# Electric parallel gripper for collaborative arms

## Who needs it
Plants that run small-parts cells with collaborative arms, often without compressed air. They maintain their own cells and pay for every repair and stop.

## What it must do
- Two parallel jaws, 20 mm total stroke, made in 0.5 s or less
- Grip adjustable from 30 to 80 N; payload 0.8 kg
- Hold parts 18 to 33 mm wide; the typical part is an 18 mm cube
- Finger position repeats within 0.03 mm
- Withstand 150 N along the tool axis on a jaw and 40 N sideways at a fingertip

## Size and mass
- Within 75 mm diameter around the tool axis; only the cable socket may stand out, to 50 mm from the axis
- At most 145 mm from arm flange to jaw ends, without fingers
- The lowest 30 mm, jaws included but without fingers, at most 34 mm deep across the jaw travel, to pass between fixtures
- At most 650 g with fingers

## Fits to
- Arm flange ISO 9409-1-50-4-M6: four M6 on a 50 mm circle, 31.5 mm centring, 6 mm pin
- The arm's tool supply: 24 V ±10 %, 0.2 A average, 1 A peak
- Five-core M8 lead: +24 V, close, ground, open, status

## Duty and service
- Indoors, IP20; up to 800,000 picks a year
- Planned service no more than every four months
- Fingers, jaw guide and electronics each exchanged on site with hand tools

## Business
- 400 a year
- Making cost €700 at most; one-off tooling €4,000 in total
- Built by a small precision machine shop. It has no moulds or presses, and its grinders take plain straight wheels only.

# The design

**What the fingertips ask of the guide**

The cube sits about 160 mm below the arm flange, well below anything I can guide the jaws with. That lever, more than the 80 N itself, sizes this gripper. At 80 N and μ = 0.2, two pads hold 2 × 0.2 × 80 = 32 N, four times the 0.8 kg payload's weight. If one finger meets a fixture, it gets the whole drive force, so I check the load path for that too.

A 20 mm stroke is 10 mm per jaw. I aim for 25 mm/s, which gives about 0.41 s with the ramps.

**One pinion, two racks**

My first candidate is a crosswise screw with left and right threads. It would keep its grip when the supply is cut, which is worth having. But a self-locking M6 x 1 screw is only about 30 % efficient. At the slowest allowed 20 mm/s it turns at 1,200 rpm. A 5 W motor geared down from 4,060 rpm gives it 13.1 × 3.38 = 44 mN m, hence 2π × 0.044 × 0.3 / 0.001 = 83 N, or 42 N per finger. That is half of what I need.

I choose a pinion on the tool axis between two opposed racks, one cut into each jaw. The jaws stay centred and the racks' forces on the pinion cancel. The motor stands in line above. Set behind the guide, it would break the 34 mm depth limit; in line, the stack ends 127.7 mm below the arm, so nothing needs folding.

The pinion has 12 teeth of module 0.5, a 3 mm pitch radius. The bought brushless motor gives 13.1 mN m at 3,650 rpm. Through a 51:1 planetary head at 72 % that is 0.48 N m, or 160 N: 80 N per rack. Running light, 4,060 rpm gives 25 mm/s. A hardware limit of 0.3 A caps the total at about 200 N. Holding 80 N takes 0.23 A in the winding, 0.23² × 10.4 = 0.55 W of heat.

With 200 N on one rack, the tooth force is 200/cos 20° = 213 N, 5.8 mm below the middle of the pinion's 695 bearing. If the gearhead's front bearing lies about 17.5 mm above, it takes 70 N and the 695 takes 283 N, of a rating of about 430 N. A rigid sleeve joins the shafts so that both bearings share the tilt.

**A guide that fits 34 mm**

The grip acts 59.8 mm below the middle of the rack. On a plain slide 24 mm long, the end reactions are 80 × 59.8 / 24 = 199 N, and at μ = 0.15 friction eats 60 N of the 80. So the jaws must roll.

Bought crossed-roller rails for 3 or 4 mm rollers are 18 to 22 mm wide a set, and two side by side exceed 34 mm. Sets with 2 mm rollers fit, but carry about a quarter as much. I therefore build the races into my own parts, with 4 x 3.2 mm rollers bought captive in acetal cages, five to a row.

V-grooves would need a dressed or tilted wheel. I turn each V into a square step with one upright flank and one level tread, open to a straight wheel. Each jaw runs low and inboard on a shared centre rail, and high and outboard in a base block. The end rollers of a row are 17.6 mm apart, so a grip of 80 N puts 80 × 59.8 / 17.6 = 272 N on one; 160 N on one finger gives 544 N, and the current limit 680 N. I take about 930 N as a roller's rating.

For repeatability the rollers need preload, 0.005 mm of it. The ground races can stack up to 0.02 mm, so tolerances alone won't give it. The rail hangs from the base by two posts, and their tops are ground last to suit the measured set. One dimension preloads all four rows. The price is that rail, base, jaws and rollers stay together; the customer exchanges the guide as a unit.

The slides reach 17 mm from the axis at full travel. With 0.3 mm clearance and a 1.2 mm wall, the nose is 37 mm wide; its depth is 30 mm. The fingers bolt to the outer faces of the jaw lugs, which puts the pads 17 to 37 mm apart.

**Bar stock instead of tools**

A die for the housing alone would break the €4,000 tooling limit. Housing, collar, ring and arm plate are turned and milled from aluminium 6061-T6. In steel, the housing of about 96 g would gain 180 g and break the mass limit. Both jaws are one part, turned half round. They are 16MnCr5, case-hardened for races and teeth over a tough core; base and rail are 100Cr6, induction-hardened at the races. Stops and cover are laser-cut sheet. The board's lid is printed in PA12, again without a mould.

**Getting at the arm screws**

The M6 screws lie on a 50 mm circle, above a 59 mm controller board. I can't reach them through the gripper. So a separate plate is bolted to the arm first, the gripper's ring slides over it, and a key pin clocks it. Four radial M3 screws hold it, and taking them out gives access to the board under its lid.

The board lies flat in the ring. Motor and encoder leads come up through a slot in it, and a third short harness goes to the M8 socket in the ring's wall. No wire moves with the jaws. IP20 needs no seals; a slotted cover shields the guide.

**Assembly and service**

Bearing, pinion and sleeve go on the gearmotor, which is lowered into the housing and screwed fast through the nose. The guide is stacked, greased and preloaded on the bench, then slid over bearing and pinion with both jaws equally far from the middle. Four face screws hold it. Collar, ring, board and lid follow from above.

For greasing, the guide comes out behind those four screws. I plan this every six months or million movements; 800,000 picks are 1.6 million movements a year, so six months comes first.

**Check against the brief**

- Stroke 20 mm: met, 10 mm per jaw between the end stops.
- Stroke time: 0.41 s at 24 V. At 21.6 V the motor reaches 21.6/0.056 = 386 rad/s, so 0.44 s before losses; to be timed.
- Grip 30 to 80 N: to be tested. It should take 0.09 to 0.23 A, and the 0.3 A limit leaves about a quarter in hand for friction; gearhead efficiency and torque rating are to be confirmed.
- Payload 0.8 kg: met at 80 N with μ = 0.2.
- Parts 18 to 33 mm: met, 17 to 37 mm.
- Repeatability 0.03 mm: to be tested. The teeth have 0.06 mm of backlash and the gearhead adds its own, so only positions approached from one side can comply.
- 150 N axial: about 225 N on the worst roller. 40 N sideways: about 230 N. With the 80 N grip added, either comes to about 500 N, within the 930 N roller rating while the cages are centred. A crept cage can double that to 1,000 N, just over the rating but well below the 2,400 N or so that dents the races. The jaw is to be tested.
- Diameter: met, 68 mm, 69.8 mm if the lamp's head is swept round, of 75 mm. Socket: met, 43 mm from the axis, of 50 mm.
- Length: met, 127.7 mm of 145 mm. Lower depth: met, 30 mm of 34 mm.
- Mass: I budgeted 550 g and the parts add up to about 575 g; within 650 g, to be weighed.
- Arm flange: met, four holes for M6 screws on a 50 mm circle, a 31.5 mm spigot and a 6 mm pin. M8 lead: met, five pins in the order asked. Supply: 1 A peak met, with about 0.35 A at most while moving; the 0.2 A average is met if the jaws move less than half the time.
- IP20: met; the cover's slots are 4.5 mm wide, and a 12.5 mm ball must stay out.
- Service interval: to be tested. Exchange on site: met for fingers, guide and board.
- Cost, tooling and 400 a year: not costed; part prices and shop hours have to be worked out against €700, €4,000 and that volume. Bar stock, one jaw for both sides, straight-wheel races and the printed lid serve them.

Weak spots remain. There is no brake, so a supply cut drops a part of up to 0.8 kg, perhaps beside people. Before release the drive needs a brake that holds the grip without power, with a hand release for a caught finger, within the limits on length, mass, supply and cost. The model still lacks both the brake and its hand release. The jaw's narrow web may see about 720 MPa at the current limit, by my estimate, where its core bears about 750 MPa repeatedly; this needs a fatigue test. A crept cage can double a roller's load, to 1,360 N at the current limit and so beyond its rating, until the next full stroke pushes it back. That stays open: the cages need a positive drive against creep, which isn't in the model yet. And the sleeve is bonded to the gearhead, so a motor change means a new drive unit.

design.py (build123d, millimetres) builds the pieces and their assembly, and ends with product, the parts list, where each made piece names the folder of its shop programs. Its other words: bodies: what moves as one, the first standing still; joins: how the copies of a body hold; joints: a tree, each at 0 in the pose drawn; after: joints that move first; loose: taken away before the rest moves; stops: copies that meet at the end of a range; couples: gears, screws, belts and cables; order: each copy with the way it comes from, and how far; show: about six seconds of the product at work; stands: false if it is held, hung or bolted down; mounted: what a wall, door or bench holds; prop: only held or worked on; hosted: borne by the machine named in part_of; planet: wheels on a carrier; part_of: the larger machine; carries: the load of its use; yearly: how many are made in a year; spec: the ratings, loads, sizes and flows of such a product; drives: what moves each axis; tools: tool points with their payload; unit: two parts of one bought reducer or screw; harnesses: wires and cables with their ends, holds and runs, cut to length. Part 1 of 2:

FILE: design.py
"""Flanged electric parallel gripper, 20 mm stroke: gearmotor, pinion, two toothed jaws on crossed rollers."""
import functools
import math

from build123d import *


# Outside, from the arm down
LENGTH = 132.7
FLANGE_Z = 173.5
RING_D, RING_H, RING_EDGE_R, RING_FOOT_R = 68, 27.3, 1.5, 1
BODY_D, COLLAR_H, SEAM = 62, 8.5, 0.2
HOUSING_H = 77.6
NOSE_W, NOSE_D, NOSE_R = 37, 30, 5.5
SHOULDER = [(23.5, NOSE_W, NOSE_D, NOSE_R), (74, 63.5, 63.5, 31.3)]  # height over the nose end, width, depth, corner radius
SHOULDER_SWEEP = (0.7, 0.36, 0.68)  # share of each size's growth in the long curve; the rest is the cove under the rim
FACE_SCREW_PITCH, FACE_SCREW_Z = 12.5, 19
CUBE = 18
EDGE = 0.3  # lead-ins and broken edges
SLIP, PRESS = 0.05, 0.02

# Arm plate, for a flange to ISO 9409-1-50-4-M6: all four holes are drilled, and the two M6 supplied take either opposite pair
PLATE_D, PLATE_T, PLATE_FLOOR, SKIRT_BORE = 63, 8, 3.5, 52
SPIGOT_D, SPIGOT_H, SPIGOT_PLAY = 31.5, 5, 0.02
PLATE_HOLLOW_D, PLATE_HOLLOW_H = 27, 11.5
BOLT_R, ARM_HOLE_ANGLES, ARM_SCREW_L, HEAD_ROOM_D = 25, (45, 135, 225, 315), 10, 11
ARM_PIN_D, ARM_PIN_L, ARM_PIN_ANGLE = 6, 8, 270
# The plate is bolted to the arm first; the ring slides over it, clocked by a pin, and is screwed to its skirt from the far side
PLATE_SCREW_H, PLATE_SCREW_ANGLES, PLATE_SCREW_SINK = 2.8, (20, 90, 115, 185), 0.3
KEY_ANGLE, KEY_D, KEY_L, KEY_H, KEY_SLOT_H = 160, 3, 4, 2, 4

# Inside of ring and collar
RING_BORE, RING_FLOOR, RING_THROAT = 60, 4, 38
PILOT_D, RING_PILOT_H, COLLAR_PILOT_H = 59, 1, 1.3
COLLAR_BORE, LOBE_BLEND = 56, 3.5
BODY_SCREW_ANGLES = (45, 135, 225, 315)
DOWEL_D, DOWEL_L, DOWEL_X, DOWEL_IN = 3, 16, -26, 4.5
STANDOFF_R, STANDOFF_ANGLES, STANDOFF_H = 24, (90, 210, 330), 6
LID_T, LID_H, LID_DOME_D, LID_DOME_H, LID_POST_D, LID_WELL_D, LID_SEAT = 1, 7.7, 38, 12, 6.4, 4.4, 1.2  # shields the board while the plate is off
SOCKET_ANGLE, SOCKET_H, SOCKET_SEAT_R, SOCKET_SEAT_D = 130, 12.5, 33.3, 12.5  # on the far side, put in from inside
SOCKET_THREAD, SOCKET_PITCH, SOCKET_FLAT, SOCKET_L, SOCKET_BODY_D, SOCKET_TAIL, SOCKET_NUT_T = 8, 1, 3.5, 13, 10, 3.5, 2.5
SOCKET_PAD_W, SOCKET_PAD_R = 18, 3.5
PANEL_ANGLE, TRIMMER_SIDE, LAMP_SIDE = 52, 3.5, -3.5  # force adjuster, turned from the side, and lamp
TRIMMER_HOLE, TRIMMER_H, LAMP_D, LAMP_H, LAMP_L, PANEL_DEPTH = 3, 2.4, 2, 0.8, 3.8, 5.5

# Inside of the housing
MOUTH_W, MOUTH_D, MOUTH_R, MOUTH_H = 34.6, 27.6, 3.8, 16.5
SEAT_D, SEAT_H = 26, 22
WELL_W, WELL_D, WELL_R, WALL_Z, WALL_T = 28, 23, 5.5, 29, 3
ROOM = [(WALL_Z + WALL_T, 34, 26.5, 7.5), (46, 36.5, 28.5, 7.5), (55, 40, 31, 11), (63, 44, 35, 15), (69, 45, 43, 21)]  # floor, width, depth and corner radius of each step

# Jaws and crossed roller guide; heights count from the line of the inner rollers.
# Each slide runs in two square steps at opposite corners: low and inboard on the centre rail, high and outboard in the base
GAP_SHUT, GAP_OPEN, GAP = 8, 28, 9
LUG_T, LUG_W, LUG_TOP = 6, 18, -7.5  # the lug's top leaves room under the nose for the web's blends
LUG_HOLE_UP, PIN_PITCH, PIN_D, PIN_L = 4.5, 12, 3, 8  # one M6 and two pins in a row
ROLLER_D, ROLLER_L, ROLLER_PITCH, ROLLERS = 4, 3.2, 4.4, 5
INNER_ROW_Y, OUTER_ROW_Y, OUTER_ROW_Z = 5.3, 9.8, 7
PRELOAD = 0.005  # the rail's treads press so far into the rollers; all races are ground to IT6
CAGE_W, CAGE_L, POCKET_PLAY, RACE_GAP, RACE_ROOT_R, RAMP_L, RAMP_H = 3.8, 22.6, 0.06, 0.4, 0.3, 0.4, 0.15
SLIDE_L, SLIDE_IN, SLIDE_OUT, SLIDE_BOTTOM, SLIDE_CORNER = 24, 3.8, 11.2, -2, 0.5
WEB_FROM, HEEL_BOTTOM, WEB_BLEND, LUG_BLEND = 2, -12, 1.5, 0.5
RACK_L, RACK_GAPS = 18, 9  # the rack's ends meet the end stops
RAIL_BOTTOM, POST_W, POST_FROM, POST_BLEND, RAIL_SCREW_X = -4.5, 4.7, 4.5, 0.5, 10
BASE_D, BASE_R, BASE_STEP, RUN = 27.4, 1, 10.2, 0.3
TONGUE_W, TONGUE_H, TONGUE_R = 16, 1.5, 4  # enters the housing's well and centres the bearing under the gearhead
SHEET_T, STOP_W, STOP_SCREW_Y, STOP_SCREW_Z, COVER_SCREW_X = 1.5, 22, 4.2, 11.8, 6

# Drive
MODULE, TEETH, SHIFT, PRESSURE_ANGLE, BACKLASH = 0.5, 12, 0.3, 20, 0.03
SHAFT_D, SHAFT_FLAT, SHAFT_PLAY, JOURNAL_D = 5, 2, 0.03, 5.004  # journal k5
BEARING_D, BEARING_W, BEARING_SPLIT, BEARING_SEAT = 13, 4, (7.6, 8), 9.2
# The coupling is a rigid sleeve: pressed on the pinion, bonded on the gearhead's shaft, with a set screw on each flat
COUPLING_D, COUPLING_L, COUPLING_SCREW_HS, SHAFT_GAP, COUPLING_NOSE_D = 10.4, 11, (3.1, 8.3), 0.4, 6.6
PRESS_BORE, BOND_BORE = 4.99, 5.02
GEARHEAD_D, GEARHEAD_L, GEARHEAD_PILOT_D, GEARHEAD_PILOT_H, GEARHEAD_SCREW_R, GEARHEAD_HOLE, RATIO = 24, 28, 14, 1.5, 9.5, 4.5, 51
MOTOR_D, MOTOR_L, ROTOR_D, ROTOR_SHAFT_D, MOTOR_BOSS_D, MOTOR_BOSS_H, MOTOR_LEAD_X = 28, 24, 12, 3, 10, 1, -12.6
MOTOR_OHMS, CURRENT_LIMIT = 10.4, 0.3  # between two leads; amperes
MAGNET_D, MAGNET_H = 6, 2
ENCODER_D, ENCODER_MOUNT_H, ENCODER_T, ENCODER_SCREW_Y = 22, 6, 1, 7.8
BOARD_D, BOARD_T, BOARD_HOLE, WINDOW_W, WINDOW_X = 59, 1.6, 2.2, 11, -10.5

# Fingers; heights count from the screw, thicknesses from the jaw's face
FINGER_T, FINGER_TOP, FINGER_KNEE, FINGER_WAIST, FINGER_TIP = 7.5, 8, -19, -24.5, -46
BLADE_T, TIP_W, TIP_CUT, FINGER_BLEND = 3.5, 9, 1, 6
FINGER_HEAD_D, FINGER_HEAD_SINK = 8.5, 1.5

# Pin orders
SOCKET_NETS = ["+24V_IN", "CLOSE", "GND", "OPEN", "STATUS"]  # as on M8 cordsets: brown, white, blue, black, grey
MOTOR_NETS = ["U", "V", "W"]
ENCODER_NETS = ["+3V3", "GND", "ENC_DO", "ENC_CLK", "ENC_CS"]

# Metric screws: pitch, clearance hole, cap head, key of cap heads, key of countersunk heads
PITCH = {2: 0.4, 2.5: 0.45, 3: 0.5, 6: 1}
CLEAR = {2: 2.4, 2.5: 2.9, 3: 3.4, 6: 6.6}
CAP_HEAD = {2: 3.8, 2.5: 4.5, 3: 5.5, 6: 10}
CAP_KEY = {2: 1.5, 2.5: 2, 3: 2.5, 6: 5}
SUNK_KEY = {2: 1.3, 2.5: 1.5, 3: 2}
SUNK_HEAD = 2.24  # ISO 10642, times the thread
REAM_STOCK = 0.2

# Worked out
RING_Z = FLANGE_Z - SEAM - RING_H
PLATE_Z = FLANGE_Z - PLATE_T
RING_LEDGE, SKIRT_H = PLATE_Z - RING_Z, PLATE_T - PLATE_FLOOR
COLLAR_Z = RING_Z - SEAM - COLLAR_H
COLLAR_TOP = COLLAR_H + SEAM + RING_PILOT_H
NOSE_Z = COLLAR_Z - SEAM - HOUSING_H
HOUSING_TOP = HOUSING_H + SEAM + COLLAR_PILOT_H
RACE_H = SHEET_T - RAIL_BOTTOM
RACE_Z = NOSE_Z + RACE_H
BASE_TOP = SEAT_H - RACE_H
LUG_BOTTOM = FLANGE_Z + SPIGOT_H - LENGTH - RACE_Z
LUG_HOLE_Z = LUG_BOTTOM + LUG_HOLE_UP
LUG_X = (GAP_SHUT + GAP_OPEN) / 4
JAW_X = GAP / 2 - LUG_X
FINGER_X = GAP / 2 + LUG_T
PAD = FINGER_X - CUBE / 2
FINGER_LEDGE = -LUG_HOLE_UP - SEAM
ROLLER_R = ROLLER_D / 2
RAIL_FLANK, RAIL_TREAD = INNER_ROW_Y - ROLLER_R, PRELOAD - ROLLER_R  # each race has an upright flank and a level tread
INNER_FLANK, INNER_TREAD = INNER_ROW_Y + ROLLER_R, ROLLER_R
OUTER_FLANK, OUTER_TREAD = OUTER_ROW_Y - ROLLER_R, OUTER_ROW_Z - ROLLER_R
BASE_FLANK, BASE_TREAD = OUTER_ROW_Y + ROLLER_R, OUTER_ROW_Z + ROLLER_R
RAIL_EDGE, RAIL_TOP = INNER_FLANK - RACE_GAP, INNER_TREAD - RACE_GAP
SLIDE_TOP, BASE_BOTTOM = BASE_TREAD - RACE_GAP, OUTER_TREAD + RACE_GAP
BASE_L, TONGUE_TOP = WELL_W - SHAFT_PLAY, BASE_TOP + TONGUE_H
RAIL_L = WELL_W - 2 * RUN
HEEL_SLOPE = SLIDE_OUT - LUG_W / 2
PITCH_R = MODULE * TEETH / 2
RACK_LINE = PITCH_R + SHIFT * MODULE
RACK_TIP = RACK_LINE - MODULE
TIP_R, ROOT_R = RACK_LINE + MODULE, RACK_LINE - 1.25 * MODULE
MM_PER_DEGREE = math.radians(PITCH_R)
PINION_ANGLE = -JAW_X / MM_PER_DEGREE
GEARHEAD_Z = NOSE_Z + WALL_Z + WALL_T
COUPLING_Z = RACE_Z + BEARING_SEAT + BEARING_W
PINION_Z = RACE_Z + INNER_TREAD + RUN
PINION_TEETH_L = RACE_Z + BEARING_SEAT - PINION_Z
PINION_FLAT_FROM = PINION_TEETH_L + BEARING_W + 1.3
PINION_L = COUPLING_Z + (COUPLING_L - SHAFT_GAP) / 2 - PINION_Z
MOTOR_Z = GEARHEAD_Z + GEARHEAD_L
MOTOR_TOP = MOTOR_Z + MOTOR_L
MAGNET_Z = MOTOR_TOP + MOTOR_BOSS_H + RUN
ENCODER_Z = MOTOR_TOP + ENCODER_MOUNT_H
BOARD_Z = RING_Z + RING_FLOOR + STANDOFF_H
BOARD_FACE_H = RING_FLOOR + STANDOFF_H + BOARD_T
JAW_SHUT, JAW_OPEN = (GAP_SHUT - GAP) / 2, (GAP_OPEN - GAP) / 2

# Blind holes: thread or reamed depth, drilled depth
BODY_HOLE, FACE_HOLE, STOP_HOLE, COVER_HOLE = (5.5, 6.5), (5, 6), (4.5, 5.5), (3.2, 3.9)
DOWEL_HOLE, PIN_HOLE, RAIL_HOLE = (5, 6), (4.5, 5.2), (4.5, 5.5)

UP = (Align.CENTER, Align.CENTER, Align.MIN)
DOWN = (Align.CENTER, Align.CENTER, Align.MAX)
CUT = Mode.SUBTRACT


def polar(radius, *angles):
    return [(radius * math.cos(math.radians(a)), radius * math.sin(math.radians(a))) for a in angles]


ARM_HOLES = polar(BOLT_R, *ARM_HOLE_ANGLES)
BODY_SCREWS = polar(BOLT_R, *BODY_SCREW_ANGLES)
STANDOFFS = polar(STANDOFF_R, *STANDOFF_ANGLES)
GEARHEAD_SCREWS = polar(GEARHEAD_SCREW_R, *BODY_SCREW_ANGLES)
ARM_PIN = polar(BOLT_R, ARM_PIN_ANGLE)[0]
ENCODER_SCREWS = [(0, -ENCODER_SCREW_Y), (0, ENCODER_SCREW_Y)]
RAIL_SCREWS = [(-RAIL_SCREW_X, 0), (RAIL_SCREW_X, 0)]
COVER_SCREWS = [(-COVER_SCREW_X, 0), (COVER_SCREW_X, 0)]
STOP_SCREWS = [(-STOP_SCREW_Y, STOP_SCREW_Z), (STOP_SCREW_Y, STOP_SCREW_Z)]
FACE_SCREW_XS = (-FACE_SCREW_PITCH / 2, FACE_SCREW_PITCH / 2)
PIN_YS = (-PIN_PITCH / 2, PIN_PITCH / 2)
SOCKET_NOTCH = [(at, SOCKET_BODY_D / 2 + 2) for at in polar(RING_BORE / 2 - 1, SOCKET_ANGLE)]
COLLAR_LOBES = [(at, 4) for at in polar(25.5, *BODY_SCREW_ANGLES, 180)]
NOSE_POCKET = [(MOUTH_H, MOUTH_W, MOUTH_D, MOUTH_R), (SEAT_H, MOUTH_W, SEAT_D, MOUTH_R), (WALL_Z, WELL_W, WELL_D, WELL_R)]
BASE_LEAD_INS = [(BASE_FLANK, BASE_BOTTOM), ((SEAT_D - SHAFT_PLAY) / 2, BASE_TOP)]
JAW_SECTION = [(SLIDE_IN, INNER_TREAD), (INNER_FLANK, INNER_TREAD), (INNER_FLANK, LUG_TOP), (SLIDE_IN, LUG_TOP), (SLIDE_IN, HEEL_BOTTOM), (LUG_W / 2, HEEL_BOTTOM),
               (SLIDE_OUT, HEEL_BOTTOM + HEEL_SLOPE), (SLIDE_OUT, OUTER_TREAD), (OUTER_FLANK, OUTER_TREAD), (OUTER_FLANK, SLIDE_TOP), (SLIDE_IN, SLIDE_TOP)]
RAIL_SECTION = [(0, RAIL_BOTTOM), (RAIL_EDGE, RAIL_BOTTOM), (RAIL_EDGE, RAIL_TREAD), (RAIL_FLANK, RAIL_TREAD), (RAIL_FLANK, RAIL_TOP), (POST_W / 2, RAIL_TOP),
                (POST_W / 2, BASE_TREAD), (0, BASE_TREAD)]
STOP_HALF = [(0, RACE_GAP - ROLLER_R), (RAIL_EDGE, RACE_GAP - ROLLER_R), (RAIL_EDGE, RAIL_TOP), (SLIDE_IN - RUN, RAIL_TOP), (SLIDE_IN - RUN, BASE_TREAD),
             (OUTER_FLANK + RACE_GAP, BASE_TREAD), (OUTER_FLANK + RACE_GAP, BASE_BOTTOM), (STOP_W / 2, BASE_BOTTOM), (STOP_W / 2, BASE_TOP - 0.5), (0, BASE_TOP - 0.5)]
FINGER_SIDE = [(0, FINGER_TOP), (0, FINGER_LEDGE), (-PAD, FINGER_LEDGE), (-PAD, FINGER_TIP), (BLADE_T - TIP_CUT, FINGER_TIP),
               (BLADE_T, FINGER_TIP + TIP_CUT), (BLADE_T, FINGER_WAIST), (FINGER_T, FINGER_KNEE), (FINGER_T, FINGER_TOP)]
FINGER_FACE = [(-LUG_W / 2, FINGER_TOP), (-LUG_W / 2, FINGER_WAIST), (-TIP_W / 2, FINGER_TIP), (TIP_W / 2, FINGER_TIP),
               (LUG_W / 2, FINGER_WAIST), (LUG_W / 2, FINGER_TOP)]
CAGE_POCKETS = [Pos((k - (ROLLERS - 1) / 2) * ROLLER_PITCH) * Rot(0 if k % 2 else 90, 0, 0) for k in range(ROLLERS)]
BOTH = (Rot(0, 0, 0), Rot(0, 0, 180))


def outward(angle, radius, z, side=0):
    """A place on an upright wall, with its z pointing out along the angle."""
    return Rot(0, 0, angle) * Location(Plane((radius, side, z), (0, 1, 0), (1, 0, 0)))


def turned(*points):
    """A solid of revolution about z, from (radius, z) corners."""
    with BuildPart() as part:
        with BuildSketch(Plane.XZ):
            Polygon(*points, align=None)
        revolve(axis=Axis.Z)
    return part.part


def blind_hole(d, drill, depth, drill_depth):
    """Tapped or reamed to depth, with the rest of the drilled hole and its point below."""
    point = drill / 2 / math.tan(math.radians(59))
    return turned((0, 0), (0, -drill_depth - point), (drill / 2, -drill_depth), (drill / 2, -depth), (d / 2, -depth), (d / 2, 0))


def tapped_hole(d, depths):
    return blind_hole(d, d - PITCH[d], *depths)


def dowel_hole(d, depths):
    return blind_hole(d - PRESS, d - REAM_STOCK, *depths)


def lobed(diameter, lobes, blend=LOBE_BLEND):
    """A round pocket less the bosses that stand in from its wall."""
    with BuildSketch() as sketch:
        Circle(diameter / 2)
        for at, radius in lobes:
            with Locations(at):
                Circle(radius, mode=CUT)
        on_wall = [v for v in sketch.vertices() if abs(math.hypot(v.X, v.Y) - diameter / 2) < 1e-4]
        fillet([v for v in on_wall if any(abs(math.dist((v.X, v.Y), at) - r) < 1e-4 for at, r in lobes)], blend)
    return sketch.sketch


def shoulder_row(t):
    """Height, width, depth and corner radius at the share t of the shoulder's height."""
    grown = [t, *(sweep * t ** 2 + (1 - sweep) * t ** 9 for sweep in SHOULDER_SWEEP)]
    return [low + (high - low) * share for low, high, share in zip(*SHOULDER, grown)]


def flare(row, count):
    with BuildPart() as part:
        for k in range(count + 1):
            z, width, depth, radius = row(k / count * (1.45 - 0.45 * k / count))
            with BuildSketch(Plane.XY.offset(z)):
                RectangleRounded(width, depth, radius)
        loft()
    return part.part


def corners(sketch, *points):
    return [sketch.vertices().sort_by_distance(point)[0] for point in points]


def cove(radius, angle):
    """Fills a square inside corner at the origin; at angle 0 the corner opens toward +x and +y."""
    with BuildSketch() as sketch:
        Rectangle(radius, radius, align=Align.MIN)
        with Locations((radius, radius)):
            Circle(radius, mode=CUT)
    return Rot(0, 0, angle) * sketch.sketch


def d_section(diameter, flat, angle=0):
    """A round section with one flat, which faces that angle."""
    with BuildSketch() as sketch:
        Circle(diameter / 2)
        with PolarLocations(flat, 1, angle):
            Rectangle(diameter, diameter, align=(Align.MIN, Align.CENTER), mode=CUT)
    return sketch.sketch


def socket_hole():
    return d_section(SOCKET_THREAD + 4 * SLIP, SOCKET_FLAT + 2 * SLIP, 90)


def socket_pad():
    """The flat in the ring's bore on which the socket's body bears."""
    with BuildSketch() as sketch:
        with PolarLocations(RING_BORE / 2, 1, SOCKET_ANGLE):
            RectangleRounded(SOCKET_PAD_W / 2, SOCKET_PAD_W, SOCKET_PAD_R, align=(Align.MAX, Align.CENTER))
    return sketch.sketch


def make_arm_plate():
    top, rim, spigot = PLATE_T + SPIGOT_H, (PLATE_D - SLIP) / 2, (SPIGOT_D - SPIGOT_PLAY) / 2
    skirt = rim - SKIRT_BORE / 2
    with BuildPart() as part:
        Cylinder(rim, PLATE_T, align=UP)
        chamfer(part.edges().filter_by(GeomType.CIRCLE), EDGE)
        Cylinder(spigot, top, align=UP)
        chamfer(part.edges().group_by(Axis.Z)[-1], 2 * EDGE)
        Cylinder(PLATE_HOLLOW_D / 2, PLATE_HOLLOW_H, align=UP, mode=CUT)
        Cylinder(SKIRT_BORE / 2, SKIRT_H, align=UP, mode=CUT)
        with Locations(*ARM_HOLES, ARM_PIN):
            Cylinder(HEAD_ROOM_D / 2, SKIRT_H, align=UP, mode=CUT)
        with Locations(*ARM_HOLES):
            Hole(CLEAR[6] / 2)
        with Locations(ARM_PIN):
            Hole((ARM_PIN_D - PRESS) / 2)
        with Locations(*[outward(a, rim, PLATE_SCREW_H) for a in PLATE_SCREW_ANGLES]):
            Cylinder(3 / 2, skirt + 1, align=DOWN, mode=CUT)
        with Locations(outward(KEY_ANGLE, rim, KEY_SLOT_H / 2)):
            Box(KEY_D + SLIP, KEY_SLOT_H, skirt + 1, align=DOWN, mode=CUT)
        with Locations(outward(KEY_ANGLE, rim, 0)):  # lead-in of the pin's slot
            mouth = (KEY_D + SLIP + 2 * EDGE) / math.sqrt(2)
            Box(mouth, mouth, skirt + 1, rotation=(0, 0, 45), align=DOWN, mode=CUT)
    return part.part


def make_flange_ring():
    with BuildPart() as part:
        Cylinder(RING_D / 2, RING_H, align=UP)
        fillet(part.edges().group_by(Axis.Z)[-1], RING_EDGE_R)
        fillet(part.edges().group_by(Axis.Z)[0], RING_FOOT_R)
        add(turned((0, RING_FLOOR), (RING_BORE / 2, RING_FLOOR), (RING_BORE / 2, RING_LEDGE), (PLATE_D / 2, RING_LEDGE),
                   (PLATE_D / 2, RING_H - EDGE), (PLATE_D / 2 + EDGE, RING_H), (0, RING_H)), mode=CUT)
        add(turned((0, 0), (PILOT_D / 2 + EDGE, 0), (PILOT_D / 2, EDGE), (PILOT_D / 2, RING_PILOT_H), (0, RING_PILOT_H)), mode=CUT)
        extrude(Pos(0, 0, RING_FLOOR) * socket_pad(), RING_LEDGE - RING_FLOOR, mode=CUT)
        Hole(RING_THROAT / 2)
        with Locations(*BODY_SCREWS):
            Hole(CLEAR[3] / 2)
        with Locations(*STANDOFFS):
            Hole(2 / 2)
        with Locations((DOWEL_X, 0)):
            Hole((DOWEL_D + 2 * SLIP) / 2)
        with Locations(*[outward(a, RING_D / 2, RING_LEDGE + PLATE_SCREW_H) for a in PLATE_SCREW_ANGLES]):
            CounterSinkHole(CLEAR[3] / 2, 3 * SUNK_HEAD / 2 + PLATE_SCREW_SINK, PANEL_DEPTH, 90)
        with Locations(outward(KEY_ANGLE, RING_D / 2, RING_LEDGE + KEY_H)):
            Cylinder((KEY_D - PRESS) / 2, PANEL_DEPTH, align=DOWN, mode=CUT)
        seat = outward(SOCKET_ANGLE, SOCKET_SEAT_R, SOCKET_H)
        extrude(seat * socket_hole(), -PANEL_DEPTH, mode=CUT)
        with Locations(seat):
            Cylinder(SOCKET_SEAT_D / 2, 2, align=UP, mode=CUT)
        for d, h, side in ((TRIMMER_HOLE, TRIMMER_H, TRIMMER_SIDE), (LAMP_D, LAMP_H, LAMP_SIDE)):
            with Locations(outward(PANEL_ANGLE, RING_D / 2, BOARD_FACE_H + h, side)):
                Cylinder(d / 2, PANEL_DEPTH, align=DOWN, mode=CUT)
    return part.part


def make_board_lid():
    """Stands on the controller, under its three screws; the dome takes the plugs and leads."""
    brim, dome = RING_BORE / 2 - RACE_GAP, LID_DOME_D / 2
    with BuildPart() as part:
        add(turned((0, LID_DOME_H), (0, LID_DOME_H - LID_T), (dome - LID_T, LID_DOME_H - LID_T), (dome - LID_T, LID_H - LID_T),
                   (brim, LID_H - LID_T), (brim, LID_H), (dome, LID_H), (dome, LID_DOME_H)))
        with Locations(*STANDOFFS):
            Cylinder(LID_POST_D / 2, LID_H, align=UP)
            with Locations((0, 0, LID_H)):
                CounterBoreHole(CLEAR[2] / 2, LID_WELL_D / 2, LID_H - LID_SEAT)
    return part.part


def make_collar():
    with BuildPart() as part:
        Cylinder(BODY_D / 2, COLLAR_H, align=UP)
        chamfer(part.edges().filter_by(GeomType.CIRCLE), EDGE)
        Cylinder((PILOT_D - SLIP) / 2, COLLAR_TOP, align=UP)
        chamfer(part.edges().group_by(Axis.Z)[-1], EDGE)
        add(turned((0, 0), (PILOT_D / 2 + EDGE, 0), (PILOT_D / 2, EDGE), (PILOT_D / 2, COLLAR_PILOT_H), (0, COLLAR_PILOT_H)), mode=CUT)
        extrude(lobed(COLLAR_BORE, COLLAR_LOBES), COLLAR_TOP, mode=CUT)
        with Locations(*BODY_SCREWS):
            Hole(CLEAR[3] / 2)
        with Locations((DOWEL_X, 0)):
            Hole((DOWEL_D + 2 * SLIP) / 2)
    return part.part


@functools.cache
def housing_skin():
    with BuildPart() as part:
        add(flare(shoulder_row, 14))
        Cylinder(BODY_D / 2, HOUSING_H, align=UP, rotation=(0, 0, 135), mode=Mode.INTERSECT)
        with Locations((0, 0, SHOULDER[-1][0])):
            Cylinder(BODY_D / 2, HOUSING_H - SHOULDER[-1][0], align=UP, rotation=(0, 0, 135))
        chamfer(part.edges().group_by(Axis.Z)[-1], EDGE)
        with BuildSketch():
            RectangleRounded(NOSE_W, NOSE_D, NOSE_R)
        extrude(amount=SHOULDER[0][0])
        chamfer(part.edges().group_by(Axis.Z)[0], EDGE)
    return part.part


def make_housing():
    with BuildPart() as part:
        add(housing_skin())
        with Locations((0, 0, HOUSING_H)):
            Cylinder((PILOT_D - SLIP) / 2, HOUSING_TOP - HOUSING_H, align=UP)
        chamfer(part.edges().group_by(Axis.Z)[-1], EDGE)
        for floor, *section in ROOM:
            with BuildSketch(Plane.XY.offset(floor)):
                RectangleRounded(*section)
            extrude(amount=HOUSING_TOP - floor, mode=CUT)
        for height, *section in NOSE_POCKET:
            with BuildSketch():
                RectangleRounded(*section)
            extrude(amount=height, mode=CUT)
        chamfer(part.faces().sort_by(Axis.Z)[0].inner_wires()[0].edges(), EDGE)
        with Locations((0, 0, WALL_Z)):
            Cylinder(GEARHEAD_PILOT_D / 2, WALL_T, align=UP, mode=CUT)
            with Locations(*GEARHEAD_SCREWS):
                Cylinder(CLEAR[3] / 2, WALL_T, align=UP, mode=CUT)
        with Locations(*[(x, y, HOUSING_TOP) for x, y in BODY_SCREWS]):
            add(tapped_hole(3, BODY_HOLE), mode=CUT)
        with Locations((DOWEL_X, 0, HOUSING_TOP)):
            add(dowel_hole(DOWEL_D, DOWEL_HOLE), mode=CUT)
        with Locations(*[outward(a, NOSE_D / 2, FACE_SCREW_Z, x) for a in (90, 270) for x in FACE_SCREW_XS]):
            CounterSinkHole(CLEAR[2.5] / 2, 2.5 * SUNK_HEAD / 2, 3, 90)
    return part.part


def make_guide_base():
    """One block carries both outer races and the pinion's bearing, which floats endwise in its bore."""
    with BuildPart() as part:
        with BuildSketch(Plane.XY.offset(BASE_BOTTOM)):
            RectangleRounded(BASE_L, BASE_D, BASE_R)
        extrude(amount=BASE_STEP - BASE_BOTTOM)
        with BuildSketch(Plane.XY.offset(BASE_STEP)):
            RectangleRounded(BASE_L, SEAT_D - SHAFT_PLAY, BASE_R)
        extrude(amount=BASE_TOP - BASE_STEP)
        with BuildSketch(Plane.XY.offset(BASE_TOP)):
            RectangleRounded(BASE_L, TONGUE_W, TONGUE_R)
        extrude(amount=TONGUE_H)
        chamfer(part.edges().group_by(Axis.Z)[-1], EDGE)
        with BuildSketch(Plane.YZ) as channel:
            with Locations((0, BASE_TREAD)):
                Rectangle(2 * BASE_FLANK, ROLLER_D, align=(Align.CENTER, Align.MAX))
            fillet(channel.vertices().group_by(Axis.Y)[-1], RACE_ROOT_R)
            with Locations(*[(side * y, z) for side in (1, -1) for y, z in BASE_LEAD_INS]):
                RegularPolygon(EDGE, 4)
        extrude(amount=BASE_L, both=True, mode=CUT)
        with Locations((0, 0, TONGUE_TOP)):
            CounterSinkHole(BEARING_D / 2, BEARING_D / 2 + EDGE, counter_sink_angle=90)
        with Locations(*RAIL_SCREWS):
            Hole(CLEAR[3] / 2)
        with Locations(*[outward(a, (SEAT_D - SHAFT_PLAY) / 2, FACE_SCREW_Z - RACE_H, x) for a in (90, 270) for x in FACE_SCREW_XS]):
            add(tapped_hole(2.5, FACE_HOLE), mode=CUT)
        with Locations(*[outward(a, BASE_L / 2, z, y) for a in (0, 180) for y, z in STOP_SCREWS]):
            add(tapped_hole(2, STOP_HOLE), mode=CUT)
    return part.part


def make_centre_rail():
    """A tee with both inner races. It hangs from the base by two posts, whose tops are ground last, to suit its own base, jaws and rollers:
    that gives all four rows their preload within 0.002, and the set stays together."""
    with BuildPart() as part:
        with BuildSketch(Plane.YZ) as section:
            Polygon(*RAIL_SECTION, align=None)
            fillet(corners(section, (RAIL_FLANK, RAIL_TREAD)), RACE_ROOT_R)
            fillet(corners(section, (POST_W / 2, RAIL_TOP)), POST_BLEND)
            mirror(about=Plane.YZ)
        extrude(amount=RAIL_L / 2, both=True)
        with BuildSketch(Plane.XZ):  # the pinion stands between the posts
            with Locations((0, RAIL_TOP)):
                RectangleRounded(2 * POST_FROM, BASE_TREAD, POST_BLEND, align=(Align.CENTER, Align.MIN))
        extrude(amount=RAIL_EDGE, both=True, mode=CUT)
        with Locations(*[(x, y, BASE_TREAD) for x, y in RAIL_SCREWS]):
            add(tapped_hole(3, RAIL_HOLE), mode=CUT)
        with Locations(*[Pos(x, y, RAIL_BOTTOM) * Rot(180, 0, 0) for x, y in COVER_SCREWS]):
            add(tapped_hole(2, COVER_HOLE), mode=CUT)
    return part.part


def make_jaw():
    """Slide with two races, the rack on its inner side, and the lug for the finger; x = 0 is under the pinion at half stroke."""
    slope, half_gap = math.tan(math.radians(PRESSURE_ANGLE)), (math.pi * MODULE / 2 + BACKLASH) / 2
    mouth, floor, root = half_gap + MODULE * slope, half_gap - 1.25 * MODULE * slope, RACK_LINE + 1.25 * MODULE
    end = SLIDE_L / 2
    with BuildPart() as part:
        with BuildSketch(Plane.YZ.offset(-end)) as section:
            Polygon(*JAW_SECTION, align=None)
            fillet(corners(section, (INNER_FLANK, INNER_TREAD), (OUTER_FLANK, OUTER_TREAD)), RACE_ROOT_R)
            fillet(corners(section, (INNER_FLANK, LUG_TOP)), WEB_BLEND)
        extrude(amount=end + LUG_X + LUG_T, dir=(1, 0, 0))
        with BuildSketch(Plane.XZ):  # only the web goes down to the lug
            with Locations((WEB_FROM, SLIDE_BOTTOM)):
                RectangleRounded(SLIDE_L, SLIDE_L, WEB_BLEND, align=Align.MAX)
            with Locations((end, LUG_TOP)):
                RectangleRounded(SLIDE_L, SLIDE_L, WEB_BLEND, align=Align.MIN)
        extrude(amount=LUG_W, both=True, mode=CUT)
        with BuildSketch():  # the lug's side
            with Locations((end, LUG_W / 2)):
                RectangleRounded(SLIDE_L, SLIDE_L, LUG_BLEND, align=Align.MIN)
        extrude(amount=SLIDE_L, both=True, mode=CUT)
        for flank, tread, way in ((INNER_FLANK, INNER_TREAD, 1), (OUTER_FLANK, OUTER_TREAD, -1)):  # run-in ramps for the end rollers
            with BuildSketch(Plane.XZ.offset(way * RACE_ROOT_R - flank)):
                Polygon((end - RAMP_L, tread), (end, tread), (end, tread + way * RAMP_H), align=None)
                mirror(about=Plane.YZ)
            extrude(amount=ROLLER_D, dir=(0, -way, 0), mode=CUT)
        with BuildSketch():
            with Locations((end, SLIDE_OUT), (-end, SLIDE_OUT)):
                RegularPolygon(SLIDE_CORNER, 4)
        extrude(amount=SLIDE_L, both=True, mode=CUT)
        with BuildSketch(Plane.XY.offset(INNER_TREAD)):
            with Locations((0, RACK_TIP)):
                Rectangle(RACK_L, SLIDE_IN - RACK_TIP, align=(Align.CENTER, Align.MIN))
            with GridLocations(math.pi * MODULE, 0, RACK_GAPS, 1):
                Polygon((-mouth, RACK_TIP), (mouth, RACK_TIP), (floor, root), (-floor, root), align=None, mode=CUT)
        extrude(amount=SLIDE_TOP - INNER_TREAD)
        with BuildSketch(Plane.YZ.offset(LUG_X)):
            with Locations((0, LUG_BOTTOM)):
                Rectangle(LUG_W, LUG_TOP - LUG_BOTTOM, align=(Align.CENTER, Align.MIN))
        extrude(amount=LUG_T)
        # blends where the lug meets the heel
        extrude(Plane.XZ.offset(-LUG_W / 2) * Pos(LUG_X, HEEL_BOTTOM) * cove(WEB_BLEND, 180), LUG_W / 2 - SLIDE_IN)
        extrude(Pos(LUG_X, SLIDE_IN, LUG_TOP) * cove(LUG_BLEND, 180), HEEL_BOTTOM - LUG_TOP)
        with BuildSketch(Plane.YZ.offset(LUG_X)):
            with Locations((0, LUG_HOLE_Z)):
                Circle(6 / 2)
            with Locations(*[(y, LUG_HOLE_Z) for y in PIN_YS]):
                Circle((PIN_D + PRESS) / 2)
        extrude(amount=LUG_T, mode=CUT)
    return part.part


def make_pinion():
    pressure = math.radians(PRESSURE_ANGLE)
    base = PITCH_R * math.cos(pressure)
    thickness = MODULE * (math.pi / 2 + 2 * SHIFT * math.tan(pressure)) - BACKLASH

    def flank(radius, side):
        roll = math.acos(min(base / radius, 1))
        angle = thickness / 2 / PITCH_R + math.tan(pressure) - pressure - math.tan(roll) + roll
        return radius * math.cos(angle), side * radius * math.sin(angle)

    with BuildSketch() as tooth:
        with BuildLine():
            for side in (1, -1):
                Spline([flank(base + (TIP_R - base) * (k / 5) ** 2, side) for k in range(6)])
            Polyline(flank(base, 1), flank(ROOT_R - 0.1, 1), flank(ROOT_R - 0.1, -1), flank(base, -1))
            ThreePointArc(flank(TIP_R, -1), (TIP_R, 0), flank(TIP_R, 1))
        make_face()
    seat = JOURNAL_D / 2
    with BuildPart() as part:
        with BuildSketch():
            Circle(ROOT_R)
            with PolarLocations(0, TEETH):
                add(tooth.sketch)
        extrude(amount=PINION_TEETH_L)
        add(turned((0, 0), (TIP_R - EDGE, 0), (TIP_R + EDGE, 2 * EDGE), (TIP_R + EDGE, PINION_TEETH_L - 2 * EDGE),
                   (TIP_R - EDGE, PINION_TEETH_L), (0, PINION_TEETH_L)), mode=Mode.INTERSECT)
        add(turned((0, PINION_TEETH_L), (seat, PINION_TEETH_L), (seat, PINION_L - EDGE), (seat - EDGE, PINION_L), (0, PINION_L)))
        with Locations((SHAFT_FLAT + SHAFT_D / 2, 0, PINION_FLAT_FROM)):
            Box(SHAFT_D, SHAFT_D, PINION_L, align=UP, mode=CUT)
    return part.part


def make_coupling():
    """Its nose is pressed home against the bearing's inner ring."""
    with BuildPart() as part:
        with Locations((0, 0, RUN)):
            Cylinder(COUPLING_D / 2, COUPLING_L - RUN, align=UP)
        chamfer(part.edges().filter_by(GeomType.CIRCLE), EDGE)
        Cylinder(COUPLING_NOSE_D / 2, RUN, align=UP)
        Hole(PRESS_BORE / 2)
        with Locations((0, 0, COUPLING_L)):
            Cylinder(BOND_BORE / 2, COUPLING_L / 2, align=DOWN, mode=CUT)
        with Locations(Pos(0, 0, 0), Pos(0, 0, COUPLING_L) * Rot(180, 0, 0)):
            Cone(SHAFT_D / 2 + EDGE, 0, SHAFT_D / 2 + EDGE, align=UP, mode=CUT)
        with Locations(*[outward(0, 0, h) for h in COUPLING_SCREW_HS]):
            Cylinder(3 / 2, COUPLING_D, align=UP, mode=CUT)
    return part.part


def make_end_stop():
    """Its middle leg stops the racks, its foot and wings the four cages; the slides pass through the gaps."""
    with BuildPart() as part:
        with BuildSketch() as blank:
            Polygon(*STOP_HALF, align=None)
            fillet([v for v in blank.vertices() if v.X > 1], 0.6)
            mirror(about=Plane.YZ)
        extrude(amount=SHEET_T)
        with Locations(*[(x, y, SHEET_T) for x, y in STOP_SCREWS]):
            CounterSinkHole(CLEAR[2] / 2, 2 * SUNK_HEAD / 2, counter_sink_angle=90)
    return part.part


def make_cover():
    slot_end = WEB_FROM - (GAP_OPEN - GAP_SHUT) / 4 - 2
    with BuildPart() as part:
        with BuildSketch():
            RectangleRounded(MOUTH_W - 2 * RUN, MOUTH_D - 2 * RUN, MOUTH_R)
            with Locations(*[turn * Pos(slot_end, INNER_FLANK - RUN) for turn in BOTH]):
                RectangleRounded(MOUTH_W, SLIDE_OUT - INNER_FLANK + 2 * RUN, 0.8, align=Align.MIN, mode=CUT)
        extrude(amount=SHEET_T)
        with Locations(*[Pos(x, y) * Rot(180, 0, 0) for x, y in COVER_SCREWS]):
            CounterSinkHole(CLEAR[2] / 2, 2 * SUNK_HEAD / 2, counter_sink_angle=90)
    return part.part


def finger_side():
    with BuildSketch() as side:
        Polygon(*FINGER_SIDE, align=None)
        fillet([v for v in side.vertices() if FINGER_WAIST - 0.1 < v.Y < FINGER_KNEE + 0.1], FINGER_BLEND)
    return side.sketch


def make_finger():
    with BuildPart() as part:
        with BuildSketch(Plane.XZ):
            add(finger_side())
        extrude(amount=LUG_W, both=True)
        with BuildSketch(Plane.YZ):
            Polygon(*FINGER_FACE, align=None)
        extrude(amount=2 * FINGER_T, both=True, mode=Mode.INTERSECT)
        with Locations(outward(0, FINGER_T, 0)):
            CounterBoreHole(CLEAR[6] / 2, (FINGER_HEAD_D + 0.5) / 2, FINGER_HEAD_SINK, FINGER_T)
        with Locations(*[outward(180, 0, 0, y) for y in PIN_YS]):
            add(dowel_hole(PIN_D, PIN_HOLE), mode=CUT)
    return part.part


def make_encoder_mount():
    with BuildPart() as part:
        Cylinder(ENCODER_D / 2, ENCODER_MOUNT_H, align=UP)
        Hole(MOTOR_BOSS_D / 2)
        chamfer(part.edges().group_by(Axis.Z)[0], EDGE)
        with Locations(*ENCODER_SCREWS):
            Hole(CLEAR[2] / 2)
    return part.part


def make_encoder_board():
    with BuildPart() as part:
        Cylinder(ENCODER_D / 2, ENCODER_T, align=UP)
        with Locations(*ENCODER_SCREWS):
            Hole(BOARD_HOLE / 2)
    return part.part


def make_controller_board():
    with BuildPart() as part:
        with BuildSketch():
            add(lobed(BOARD_D, SOCKET_NOTCH, 2.5))
            SlotCenterPoint((WINDOW_X / 2, 0), (0, 0), WINDOW_W, mode=CUT)  # motor and encoder leads come up here
            with Locations(*STANDOFFS):
                Circle(BOARD_HOLE / 2, mode=CUT)
        extrude(amount=BOARD_T)
    return part.part


def make_cube():
    with BuildPart() as part:
        Box(CUBE, CUBE, CUBE, align=UP)
    return part.part


# Bought parts

def make_roller_cage():
    """Moulded bar whose pockets wrap the rollers and keep them in; each roller stands out on its two working sides."""
    with BuildPart() as part:
        Box(CAGE_L, CAGE_W, CAGE_W)
        chamfer(part.edges().filter_by(Axis.X), 0.2)
        with Locations(*CAGE_POCKETS):
            Cylinder((ROLLER_D + POCKET_PLAY) / 2, ROLLER_L + POCKET_PLAY, mode=CUT)
    return part.part


def make_roller():
    with BuildPart() as part:
        Cylinder(ROLLER_D / 2, ROLLER_L)
    return part.part


def make_gearhead_case():
    with BuildPart() as part:
        Cylinder(GEARHEAD_D / 2, GEARHEAD_L, align=UP)
        Cylinder((GEARHEAD_PILOT_D - SHAFT_PLAY) / 2, GEARHEAD_PILOT_H, align=DOWN)
        chamfer(part.edges().group_by(Axis.Z)[0], EDGE)
        Hole((SHAFT_D + 0.1) / 2)
        with Locations((0, 0, 7)):
            Cylinder(GEARHEAD_D / 2 - 2.5, GEARHEAD_L, align=UP, mode=CUT)
        with Locations(*GEARHEAD_SCREWS):
            Cylinder(3 / 2, GEARHEAD_HOLE, align=UP, mode=CUT)
    return part.part


def make_gearhead_output():
    drum = GEARHEAD_D / 2 - 2.8
    with BuildPart() as part:
        with BuildSketch(Plane.XY.offset(-GEARHEAD_PILOT_H)):
            add(d_section(SHAFT_D, SHAFT_FLAT))
        extrude(amount=PINION_Z + PINION_L + SHAFT_GAP - GEARHEAD_Z + GEARHEAD_PILOT_H)
        with Locations((0, 0, -GEARHEAD_PILOT_H)):
            Cylinder(SHAFT_D / 2, GEARHEAD_L - 2, align=UP)
        with Locations(*[(0, 0, 7.5 + 7 * stage) for stage in range(3)]):
            Cylinder(drum, 6, align=UP)
        with Locations((0, 0, GEARHEAD_L)):
            Cylinder(3.3, 5, align=DOWN, mode=CUT)
    return part.part


def make_motor_stator():
    with BuildPart() as part:
        Cylinder(MOTOR_D / 2, MOTOR_L, align=UP)
        chamfer(part.edges().group_by(Axis.Z)[0], 0.5)
        Cylinder((MOTOR_BOSS_D - 2 * SLIP) / 2, MOTOR_L + MOTOR_BOSS_H, align=UP)
        Hole((ROTOR_SHAFT_D + 0.06) / 2)
        with Locations((0, 0, MOTOR_L / 2)):
            Cylinder(ROTOR_D / 2 + RUN, MOTOR_L - 7, mode=CUT)
        with Locations(*[(x, y, MOTOR_L) for x, y in ENCODER_SCREWS]):
            Cylinder(2 / 2, 4, align=DOWN, mode=CUT)
    return part.part


def make_motor_rotor():
    """Shaft, magnet drum and the first stage's sun wheel."""
    with BuildPart() as part:
        with Locations((0, 0, -0.5)):
            Cylinder(3, 4, align=DOWN)
            Cylinder(ROTOR_SHAFT_D / 2, MAGNET_Z + MAGNET_H - MOTOR_Z + 0.5, align=UP)
        with Locations((0, 0, MOTOR_L / 2)):
            Cylinder(ROTOR_D / 2, MOTOR_L - 7.2)
    return part.part


def make_tube(outer, inner, height):
    with BuildPart() as part:
        Cylinder(outer / 2, height, align=UP)
        Hole(inner / 2)
    return part.part


def make_socket():
    """Rear-mounted panel plug with the M8 x 1 coupling of IEC 61076-2-104, five pins; its flat keys it in the ring."""
    with BuildPart() as part:
        extrude(d_section(SOCKET_THREAD, SOCKET_FLAT, 90), SOCKET_L)
        chamfer(part.edges().group_by(Axis.Z)[-1], EDGE)
        Cylinder(SOCKET_BODY_D / 2, SOCKET_TAIL, align=DOWN)
        with Locations((0, 0, SOCKET_L - 7)):
            Cylinder(2.9, 7, align=UP, mode=CUT)
            with PolarLocations(1.7, 5):
                Cylinder(0.4, 5.5, align=UP)
    return part.part


def make_socket_nut():
    with BuildPart() as part:
        with BuildSketch():
            RegularPolygon(5, 6, major_radius=False)
            Circle(SOCKET_THREAD / 2, mode=CUT)
        extrude(amount=SOCKET_NUT_T)
    return part.part


def make_light_pipe():
    with BuildPart() as part:
        Cylinder((LAMP_D - SLIP) / 2, LAMP_L, align=DOWN)
        chamfer(part.edges().group_by(Axis.Z)[0], 0.2)
        with PolarLocations(LAMP_D / 2 - 0.15, 4):  # crush ribs
            Cone(0.1, 0.25, LAMP_L / 2, align=DOWN)
        Cylinder(1.4, 0.6, align=UP)
        fillet(part.edges().group_by(Axis.Z)[-1], 0.5)
    return part.part


def make_standoff():
    with BuildPart() as part:
        with BuildSketch():
            RegularPolygon(2, 6, major_radius=False)
        extrude(amount=STANDOFF_H)
        Cylinder(2 / 2, 3, align=DOWN)
        with Locations((0, 0, STANDOFF_H)):
            Cylinder(2 / 2, 4.5, align=DOWN, mode=CUT)
    return part.part


def make_pin(d, length):
    with BuildPart() as part:
        Cylinder(d / 2, length, align=UP)
        chamfer(part.edges().filter_by(GeomType.CIRCLE), d / 10)
    return part.part


def make_cap_screw(d, length, head=None):
    with BuildPart() as part:
        Cylinder((head or CAP_HEAD[d]) / 2, d, align=UP)
        chamfer(part.edges().group_by(Axis.Z)[-1], d / 10)
        Cylinder(d / 2, length, align=DOWN)
        chamfer(part.edges().group_by(Axis.Z)[0], d / 10)
        with BuildSketch(Plane.XY.offset(d)):
            RegularPolygon(CAP_KEY[d] / 2, 6, major_radius=False)
        extrude(amount=-0.55 * d, mode=CUT)
    return part.part


def make_arm_screw():
    """Button head M6, ISO 7380."""
    with BuildPart() as part:
        with BuildSketch(Plane.XZ):
            with BuildLine():
                Polyline((2.1, 3.3), (0, 3.3), (0, -ARM_SCREW_L), (2.4, -ARM_SCREW_L), (3, 0.6 - ARM_SCREW_L), (3, 0), (5.25, 0), (5.25, 0.5))
                RadiusArc((5.25, 0.5), (2.1, 3.3), -6)
            make_face()
        revolve(axis=Axis.Z)
        with BuildSketch(Plane.XY.offset(3.3)):
            RegularPolygon(2, 6, major_radius=False)
        extrude(amount=-2, mode=CUT)
    return part.part


def make_sunk_screw(d, length):
    head = SUNK_HEAD * d / 2
    with BuildPart() as part:
        Cone(d / 2, head, head - d / 2, align=DOWN)
        Cylinder(d / 2, length, align=DOWN)
        chamfer(part.edges().group_by(Axis.Z)[0], d / 10)
        with BuildSketch():
            RegularPolygon(SUNK_KEY[d] / 2, 6, major_radius=False)
        extrude(amount=-0.44 * d, mode=CUT)
    return part.part


def make_set_screw(d, length, key):
    with BuildPart() as part:
        Cylinder(d / 2, length, align=DOWN)
        chamfer(part.edges().group_by(Axis.Z)[0], 0.12 * d)
        with BuildSketch():
            RegularPolygon(key / 2, 6, major_radius=False)
        extrude(amount=-0.39 * length, mode=CUT)
    return part.part

# The four roller rows: joint of the jaw, its way out along x, the row's place, its jaw and its fixed race
INNER_ROW, OUTER_ROW = Pos(JAW_X / 2, INNER_ROW_Y) * Rot(180, 0, 0), Pos(JAW_X / 2, OUTER_ROW_Y, OUTER_ROW_Z)
ROWS = [(joint, way, turn * place, jaw, race) for joint, way, turn, jaw in (("right jaw", 1, BOTH[0], "Jaw-1"), ("left jaw", -1, BOTH[1], "Jaw-2"))
        for place, race in ((INNER_ROW, "Centre rail-1"), (OUTER_ROW, "Guide base-1"))]
# Each roller is crossed to its neighbours, and turns about its own z as the jaws open. The end rollers lie level, so that an inside and an outside grip
# load them alike: 270 N at a grip of 80 N, 540 N with the whole drive on one finger, 680 N (2,100 MPa) at the current limit; 100 N across a pad gives 500 N.
# A roller is rated at about 930 N, and the races dent from 2,400 N. The end stops push a crept cage back at each full stroke; until then an end roller
# may ride off its ramp, captive in the cage, and the next one bears twice these loads (3,000 MPa at most).
ROLLER_PLACES = [place * pocket for _, _, place, *_ in ROWS for pocket in CAGE_POCKETS]

if __name__ == "__main__":
    guide = Pos(0, 0, RACE_Z)
    shaft = Rot(0, 0, PINION_ANGLE)
    from_below = Rot(180, 0, 0)
    finger_z = RACE_Z + LUG_HOLE_Z
    jaw, cage, finger, end_stop = make_jaw(), make_roller_cage(), make_finger(), make_end_stop()
    roller, standoff, finger_pin, coupling_screw = make_roller(), make_standoff(), make_pin(PIN_D, PIN_L), make_set_screw(3, 3, 1.5)
    arm_screw, finger_screw, body_screw = make_arm_screw(), make_cap_screw(6, 12, FINGER_HEAD_D), make_cap_screw(3, 16)
    gearhead_screw, rail_screw = make_cap_screw(3, 6), make_cap_screw(3, 12)
    encoder_screw, board_screw = make_cap_screw(2, 10), make_cap_screw(2, 6)
    face_screw, plate_screw, stop_screw, cover_screw = make_sunk_screw(2.5, 6), make_sunk_screw(3, 8), make_sunk_screw(2, 5), make_sunk_screw(2, 4)
    assembly = Compound(children=[
        Pos(0, 0, NOSE_Z) * make_housing(),  # Housing-1
        Pos(0, 0, COLLAR_Z) * make_collar(),  # Collar-1
        Pos(0, 0, RING_Z) * make_flange_ring(),  # Flange ring-1
        Pos(0, 0, PLATE_Z) * make_arm_plate(),  # Arm plate-1
        Pos(*ARM_PIN, PLATE_Z + SKIRT_H) * make_pin(ARM_PIN_D, ARM_PIN_L),  # Locating pin-1
        Pos(DOWEL_X, 0, NOSE_Z + HOUSING_TOP - DOWEL_IN) * make_pin(DOWEL_D, DOWEL_L),  # Body dowel-1
        outward(KEY_ANGLE, RING_D / 2 - KEY_L, PLATE_Z + KEY_H) * make_pin(KEY_D, KEY_L),  # Key pin-1
        *[Pos(x, y, PLATE_Z + SKIRT_H) * from_below * arm_screw for x, y in ARM_HOLES[::2]],  # Arm screw
        *[Pos(x, y, RING_Z + RING_FLOOR) * body_screw for x, y in BODY_SCREWS],  # Body screw
        *[outward(a, RING_D / 2 - PLATE_SCREW_SINK, PLATE_Z + PLATE_SCREW_H) * plate_screw for a in PLATE_SCREW_ANGLES],  # Plate screw
        *[outward(a, NOSE_D / 2, NOSE_Z + FACE_SCREW_Z, x) * face_screw for a in (270, 90) for x in FACE_SCREW_XS],  # Face screw
        guide * make_guide_base(),  # Guide base-1
        guide * make_centre_rail(),  # Centre rail-1
        *[guide * Pos(x, y, TONGUE_TOP) * rail_screw for x, y in RAIL_SCREWS],  # Rail screw
        *[guide * turn * Pos(JAW_X) * jaw for turn in BOTH],  # Jaw
        *[guide * place * cage for _, _, place, *_ in ROWS],  # Roller cage
        *[guide * place * roller for place in ROLLER_PLACES],  # Roller
        *[outward(a, BASE_L / 2, RACE_Z) * end_stop for a in (0, 180)],  # End stop
        *[outward(a, BASE_L / 2 + SHEET_T, RACE_Z + z, y) * stop_screw for a in (0, 180) for y, z in STOP_SCREWS],  # Stop screw
        Pos(0, 0, NOSE_Z) * make_cover(),  # Cover-1
        *[Pos(x, y, NOSE_Z) * from_below * cover_screw for x, y in COVER_SCREWS],  # Cover screw
        Pos(0, 0, PINION_Z) * shaft * make_pinion(),  # Pinion-1
        guide * Pos(0, 0, BEARING_SEAT) * make_tube(BEARING_SPLIT[0], SHAFT_D, BEARING_W),  # Bearing inner ring-1
        guide * Pos(0, 0, BEARING_SEAT) * make_tube(BEARING_D, BEARING_SPLIT[1], BEARING_W),  # Bearing outer ring-1
        Pos(0, 0, COUPLING_Z) * shaft * make_coupling(),  # Coupling-1
        *[outward(PINION_ANGLE, SHAFT_FLAT + 3, COUPLING_Z + h) * coupling_screw for h in COUPLING_SCREW_HS],  # Coupling screw
        Pos(0, 0, GEARHEAD_Z) * make_gearhead_case(),  # Gearhead case-1
        Pos(0, 0, GEARHEAD_Z) * shaft * make_gearhead_output(),  # Gearhead output-1
        *[Pos(x, y, NOSE_Z + WALL_Z) * from_below * gearhead_screw for x, y in GEARHEAD_SCREWS],  # Gearhead screw
        Pos(0, 0, MOTOR_Z) * make_motor_stator(),  # Motor stator-1
        Pos(0, 0, MOTOR_Z) * make_motor_rotor(),  # Motor rotor-1
        Pos(0, 0, MAGNET_Z) * make_tube(MAGNET_D, ROTOR_SHAFT_D + SLIP, MAGNET_H),  # Encoder magnet-1
        Pos(0, 0, MOTOR_TOP) * make_encoder_mount(),  # Encoder mount-1
        Pos(0, 0, ENCODER_Z) * make_encoder_board(),  # Encoder board-1
        *[Pos(x, y, ENCODER_Z + ENCODER_T) * encoder_screw for x, y in ENCODER_SCREWS],  # Encoder screw
        *[Pos(x, y, RING_Z + RING_FLOOR) * standoff for x, y in STANDOFFS],  # Standoff
        Pos(0, 0, BOARD_Z) * make_controller_board(),  # Controller board-1
        Pos(0, 0, BOARD_Z + BOARD_T) * make_board_lid(),  # Board lid-1
        *[Pos(x, y, BOARD_Z + BOARD_T + LID_SEAT) * board_screw for x, y in STANDOFFS],  # Board screw
        outward(SOCKET_ANGLE, RING_BORE / 2, RING_Z + SOCKET_H) * make_socket(),  # Socket-1
        outward(SOCKET_ANGLE, SOCKET_SEAT_R, RING_Z + SOCKET_H) * make_socket_nut(),  # Socket nut-1
        outward(PANEL_ANGLE, RING_D / 2, RING_Z + BOARD_FACE_H + LAMP_H, LAMP_SIDE) * make_light_pipe(),  # Light pipe-1
        *[turn * Pos(FINGER_X, 0, finger_z) * finger for turn in BOTH],  # Finger
        *[outward(a, FINGER_X - PIN_L / 2, finger_z, y) * finger_pin for a in (0, 180) for y in PIN_YS],  # Finger pin
        *[outward(a, FINGER_X + FINGER_T - FINGER_HEAD_SINK, finger_z) * finger_screw for a in (0, 180)],  # Finger screw
        Pos(0, 0, 0) * make_cube(),  # Cube-1
    ])


def copies(name, *numbers):
    return [f"{name}-{n}" for n in numbers]


def put(names, way, travel):
    return {"put": [names] if isinstance(names, str) else names, "from": way, "travel": travel}


def put_rows(numbers, way, travel):
    return [put([f"Roller cage-{n}", *copies("Roller", *range((n - 1) * ROLLERS + 1, n * ROLLERS + 1))], way, travel) for n in numbers]


def radial(angle):
    return [*polar(1, angle)[0], 0]


def made(folder, material, finish):
    return {"folder": folder, "material": material, "finish": finish}


def thread(male, d, start, end, pitch=None):
    return {"male": male, "d": d, "pitch": pitch or PITCH[d], "from": start, "to": end}


ABOVE, BELOW, RIGHT, LEFT, FRONT, BACK = [0, 0, 1], [0, 0, -1], [1, 0, 0], [-1, 0, 0], [0, -1, 0], [0, 1, 0]
GEARMOTOR = "brushless servo motor 28 mm 24 V 5 W with planetary gearbox 24 mm 51:1"
CAGE = "crossed roller cage, acetal, with 5 captive hardened rollers 4 x 3.2 of one grade at 4.4 pitch"
GRIP_Z = 11  # the middle of the pads on the cube

product = {
    "name": "Electric parallel gripper, 20 mm stroke",
    "yearly": 400,
    "pieces": {
        "Housing": made("housing", "aluminium 6061-T6", "white paint"),
        "Collar": made("collar", "aluminium 6061-T6", "white paint"),
        "Flange ring": made("flange_ring", "aluminium 6061-T6", "aluminium"),
        "Arm plate": made("arm_plate", "aluminium 6061-T6", "aluminium"),
        "Guide base": made("guide_base", "bearing steel 100Cr6", "steel"),
        "Centre rail": made("centre_rail", "bearing steel 100Cr6", "steel"),
        "Jaw": made("jaw", "case-hardening steel 16MnCr5", "steel"),
        "Pinion": made("pinion", "case-hardening steel 16MnCr5", "steel"),
        "Coupling": made("coupling", "steel C45", "blackened steel"),
        "End stop": made("end_stop", "stainless spring steel 301", "stainless steel"),
        "Cover": made("cover", "stainless steel 304", "stainless steel"),
        "Finger": made("finger", "aluminium 6061-T6", "aluminium"),
        "Encoder mount": made("encoder_mount", "acetal (POM)", "black plastic"),
        "Board lid": made("board_lid", "PA12", "black plastic"),
        "Encoder board": made("encoder_board", "FR4", "green plastic"),
        "Controller board": made("controller_board", "FR4", "green plastic"),
        "Cube": {"bought": "workpiece, 18 mm cube", "finish": "black plastic", "material": "ABS", "grams": 6, "prop": True},
        "Motor stator": {"bought": GEARMOTOR, "finish": "blackened steel", "material": "steel", "grams": 47,
                         "threads": [thread(False, 2, [x, y, MOTOR_L], [x, y, MOTOR_L - 4]) for x, y in ENCODER_SCREWS]},
        "Motor rotor": {"bought": GEARMOTOR, "finish": "steel", "material": "steel", "grams": 18},
        "Gearhead case": {"bought": GEARMOTOR, "finish": "steel", "material": "steel", "grams": 45,
                          "threads": [thread(False, 3, [x, y, 0], [x, y, GEARHEAD_HOLE]) for x, y in GEARHEAD_SCREWS]},
        "Gearhead output": {"bought": GEARMOTOR, "finish": "steel", "material": "steel", "grams": 28},
        "Roller cage": {"bought": CAGE, "finish": "white plastic", "material": "acetal (POM)", "grams": 0.17},
        "Roller": {"bought": CAGE, "finish": "steel", "material": "bearing steel 100Cr6", "grams": 0.31},
        "Bearing inner ring": {"bought": "BEARING 695"},
        "Bearing outer ring": {"bought": "BEARING 695"},
        "Encoder magnet": {"bought": "NdFeB ring magnet 6 x 3 x 2, magnetised across", "finish": "chrome", "material": "steel", "grams": 0.3},
        "Socket": {"bought": "M8 panel connector, rear-mounted, 5 pins, 30 V 3 A, with leads", "finish": "chrome", "material": "brass", "grams": 4,
                   "threads": [thread(True, SOCKET_THREAD, [0, 0, 0], [0, 0, SOCKET_L], SOCKET_PITCH)]},
        "Socket nut": {"bought": "panel nut M8 x 1, 10 across flats", "finish": "chrome", "material": "brass", "grams": 0.8,
                       "threads": [thread(False, SOCKET_THREAD, [0, 0, 0], [0, 0, SOCKET_NUT_T], SOCKET_PITCH)]},
        "Light pipe": {"bought": "press-in light pipe 2 x 3.8, ribbed", "finish": "clear", "material": "PC", "grams": 0.03},
        "Standoff": {"bought": "hexagon spacer M2 x 6, male and female", "finish": "brass", "material": "brass", "grams": 0.6,
                     "threads": [thread(True, 2, [0, 0, 0], [0, 0, -3]), thread(False, 2, [0, 0, STANDOFF_H], [0, 0, STANDOFF_H - 4.5])]},
        "Locating pin": {"bought": "ISO2338 6x8"},
        "Body dowel": {"bought": "ISO2338 3x16"},
        "Key pin": {"bought": "ISO2338 3x4"},
        "Finger pin": {"bought": "ISO2338 3x8"},
        "Arm screw": {"bought": "ISO7380 M6x10", "hosted": True},
        "Finger screw": {"bought": "small-head socket cap screw M6 x 12", "finish": "stainless steel", "material": "steel", "grams": 4.5,
                         "threads": [thread(True, 6, [0, 0, 0], [0, 0, -12])]},
        "Body screw": {"bought": "ISO4762 M3x16"},
        "Gearhead screw": {"bought": "ISO4762 M3x6"},
        "Rail screw": {"bought": "ISO4762 M3x12"},
        "Encoder screw": {"bought": "ISO4762 M2x10"},
        "Board screw": {"bought": "ISO4762 M2x6"},
        "Plate screw": {"bought": "ISO10642 M3x8"},
        "Face screw": {"bought": "ISO10642 M2.5x6", "finish": "blackened steel"},
        "Stop screw": {"bought": "ISO10642 M2x5"},
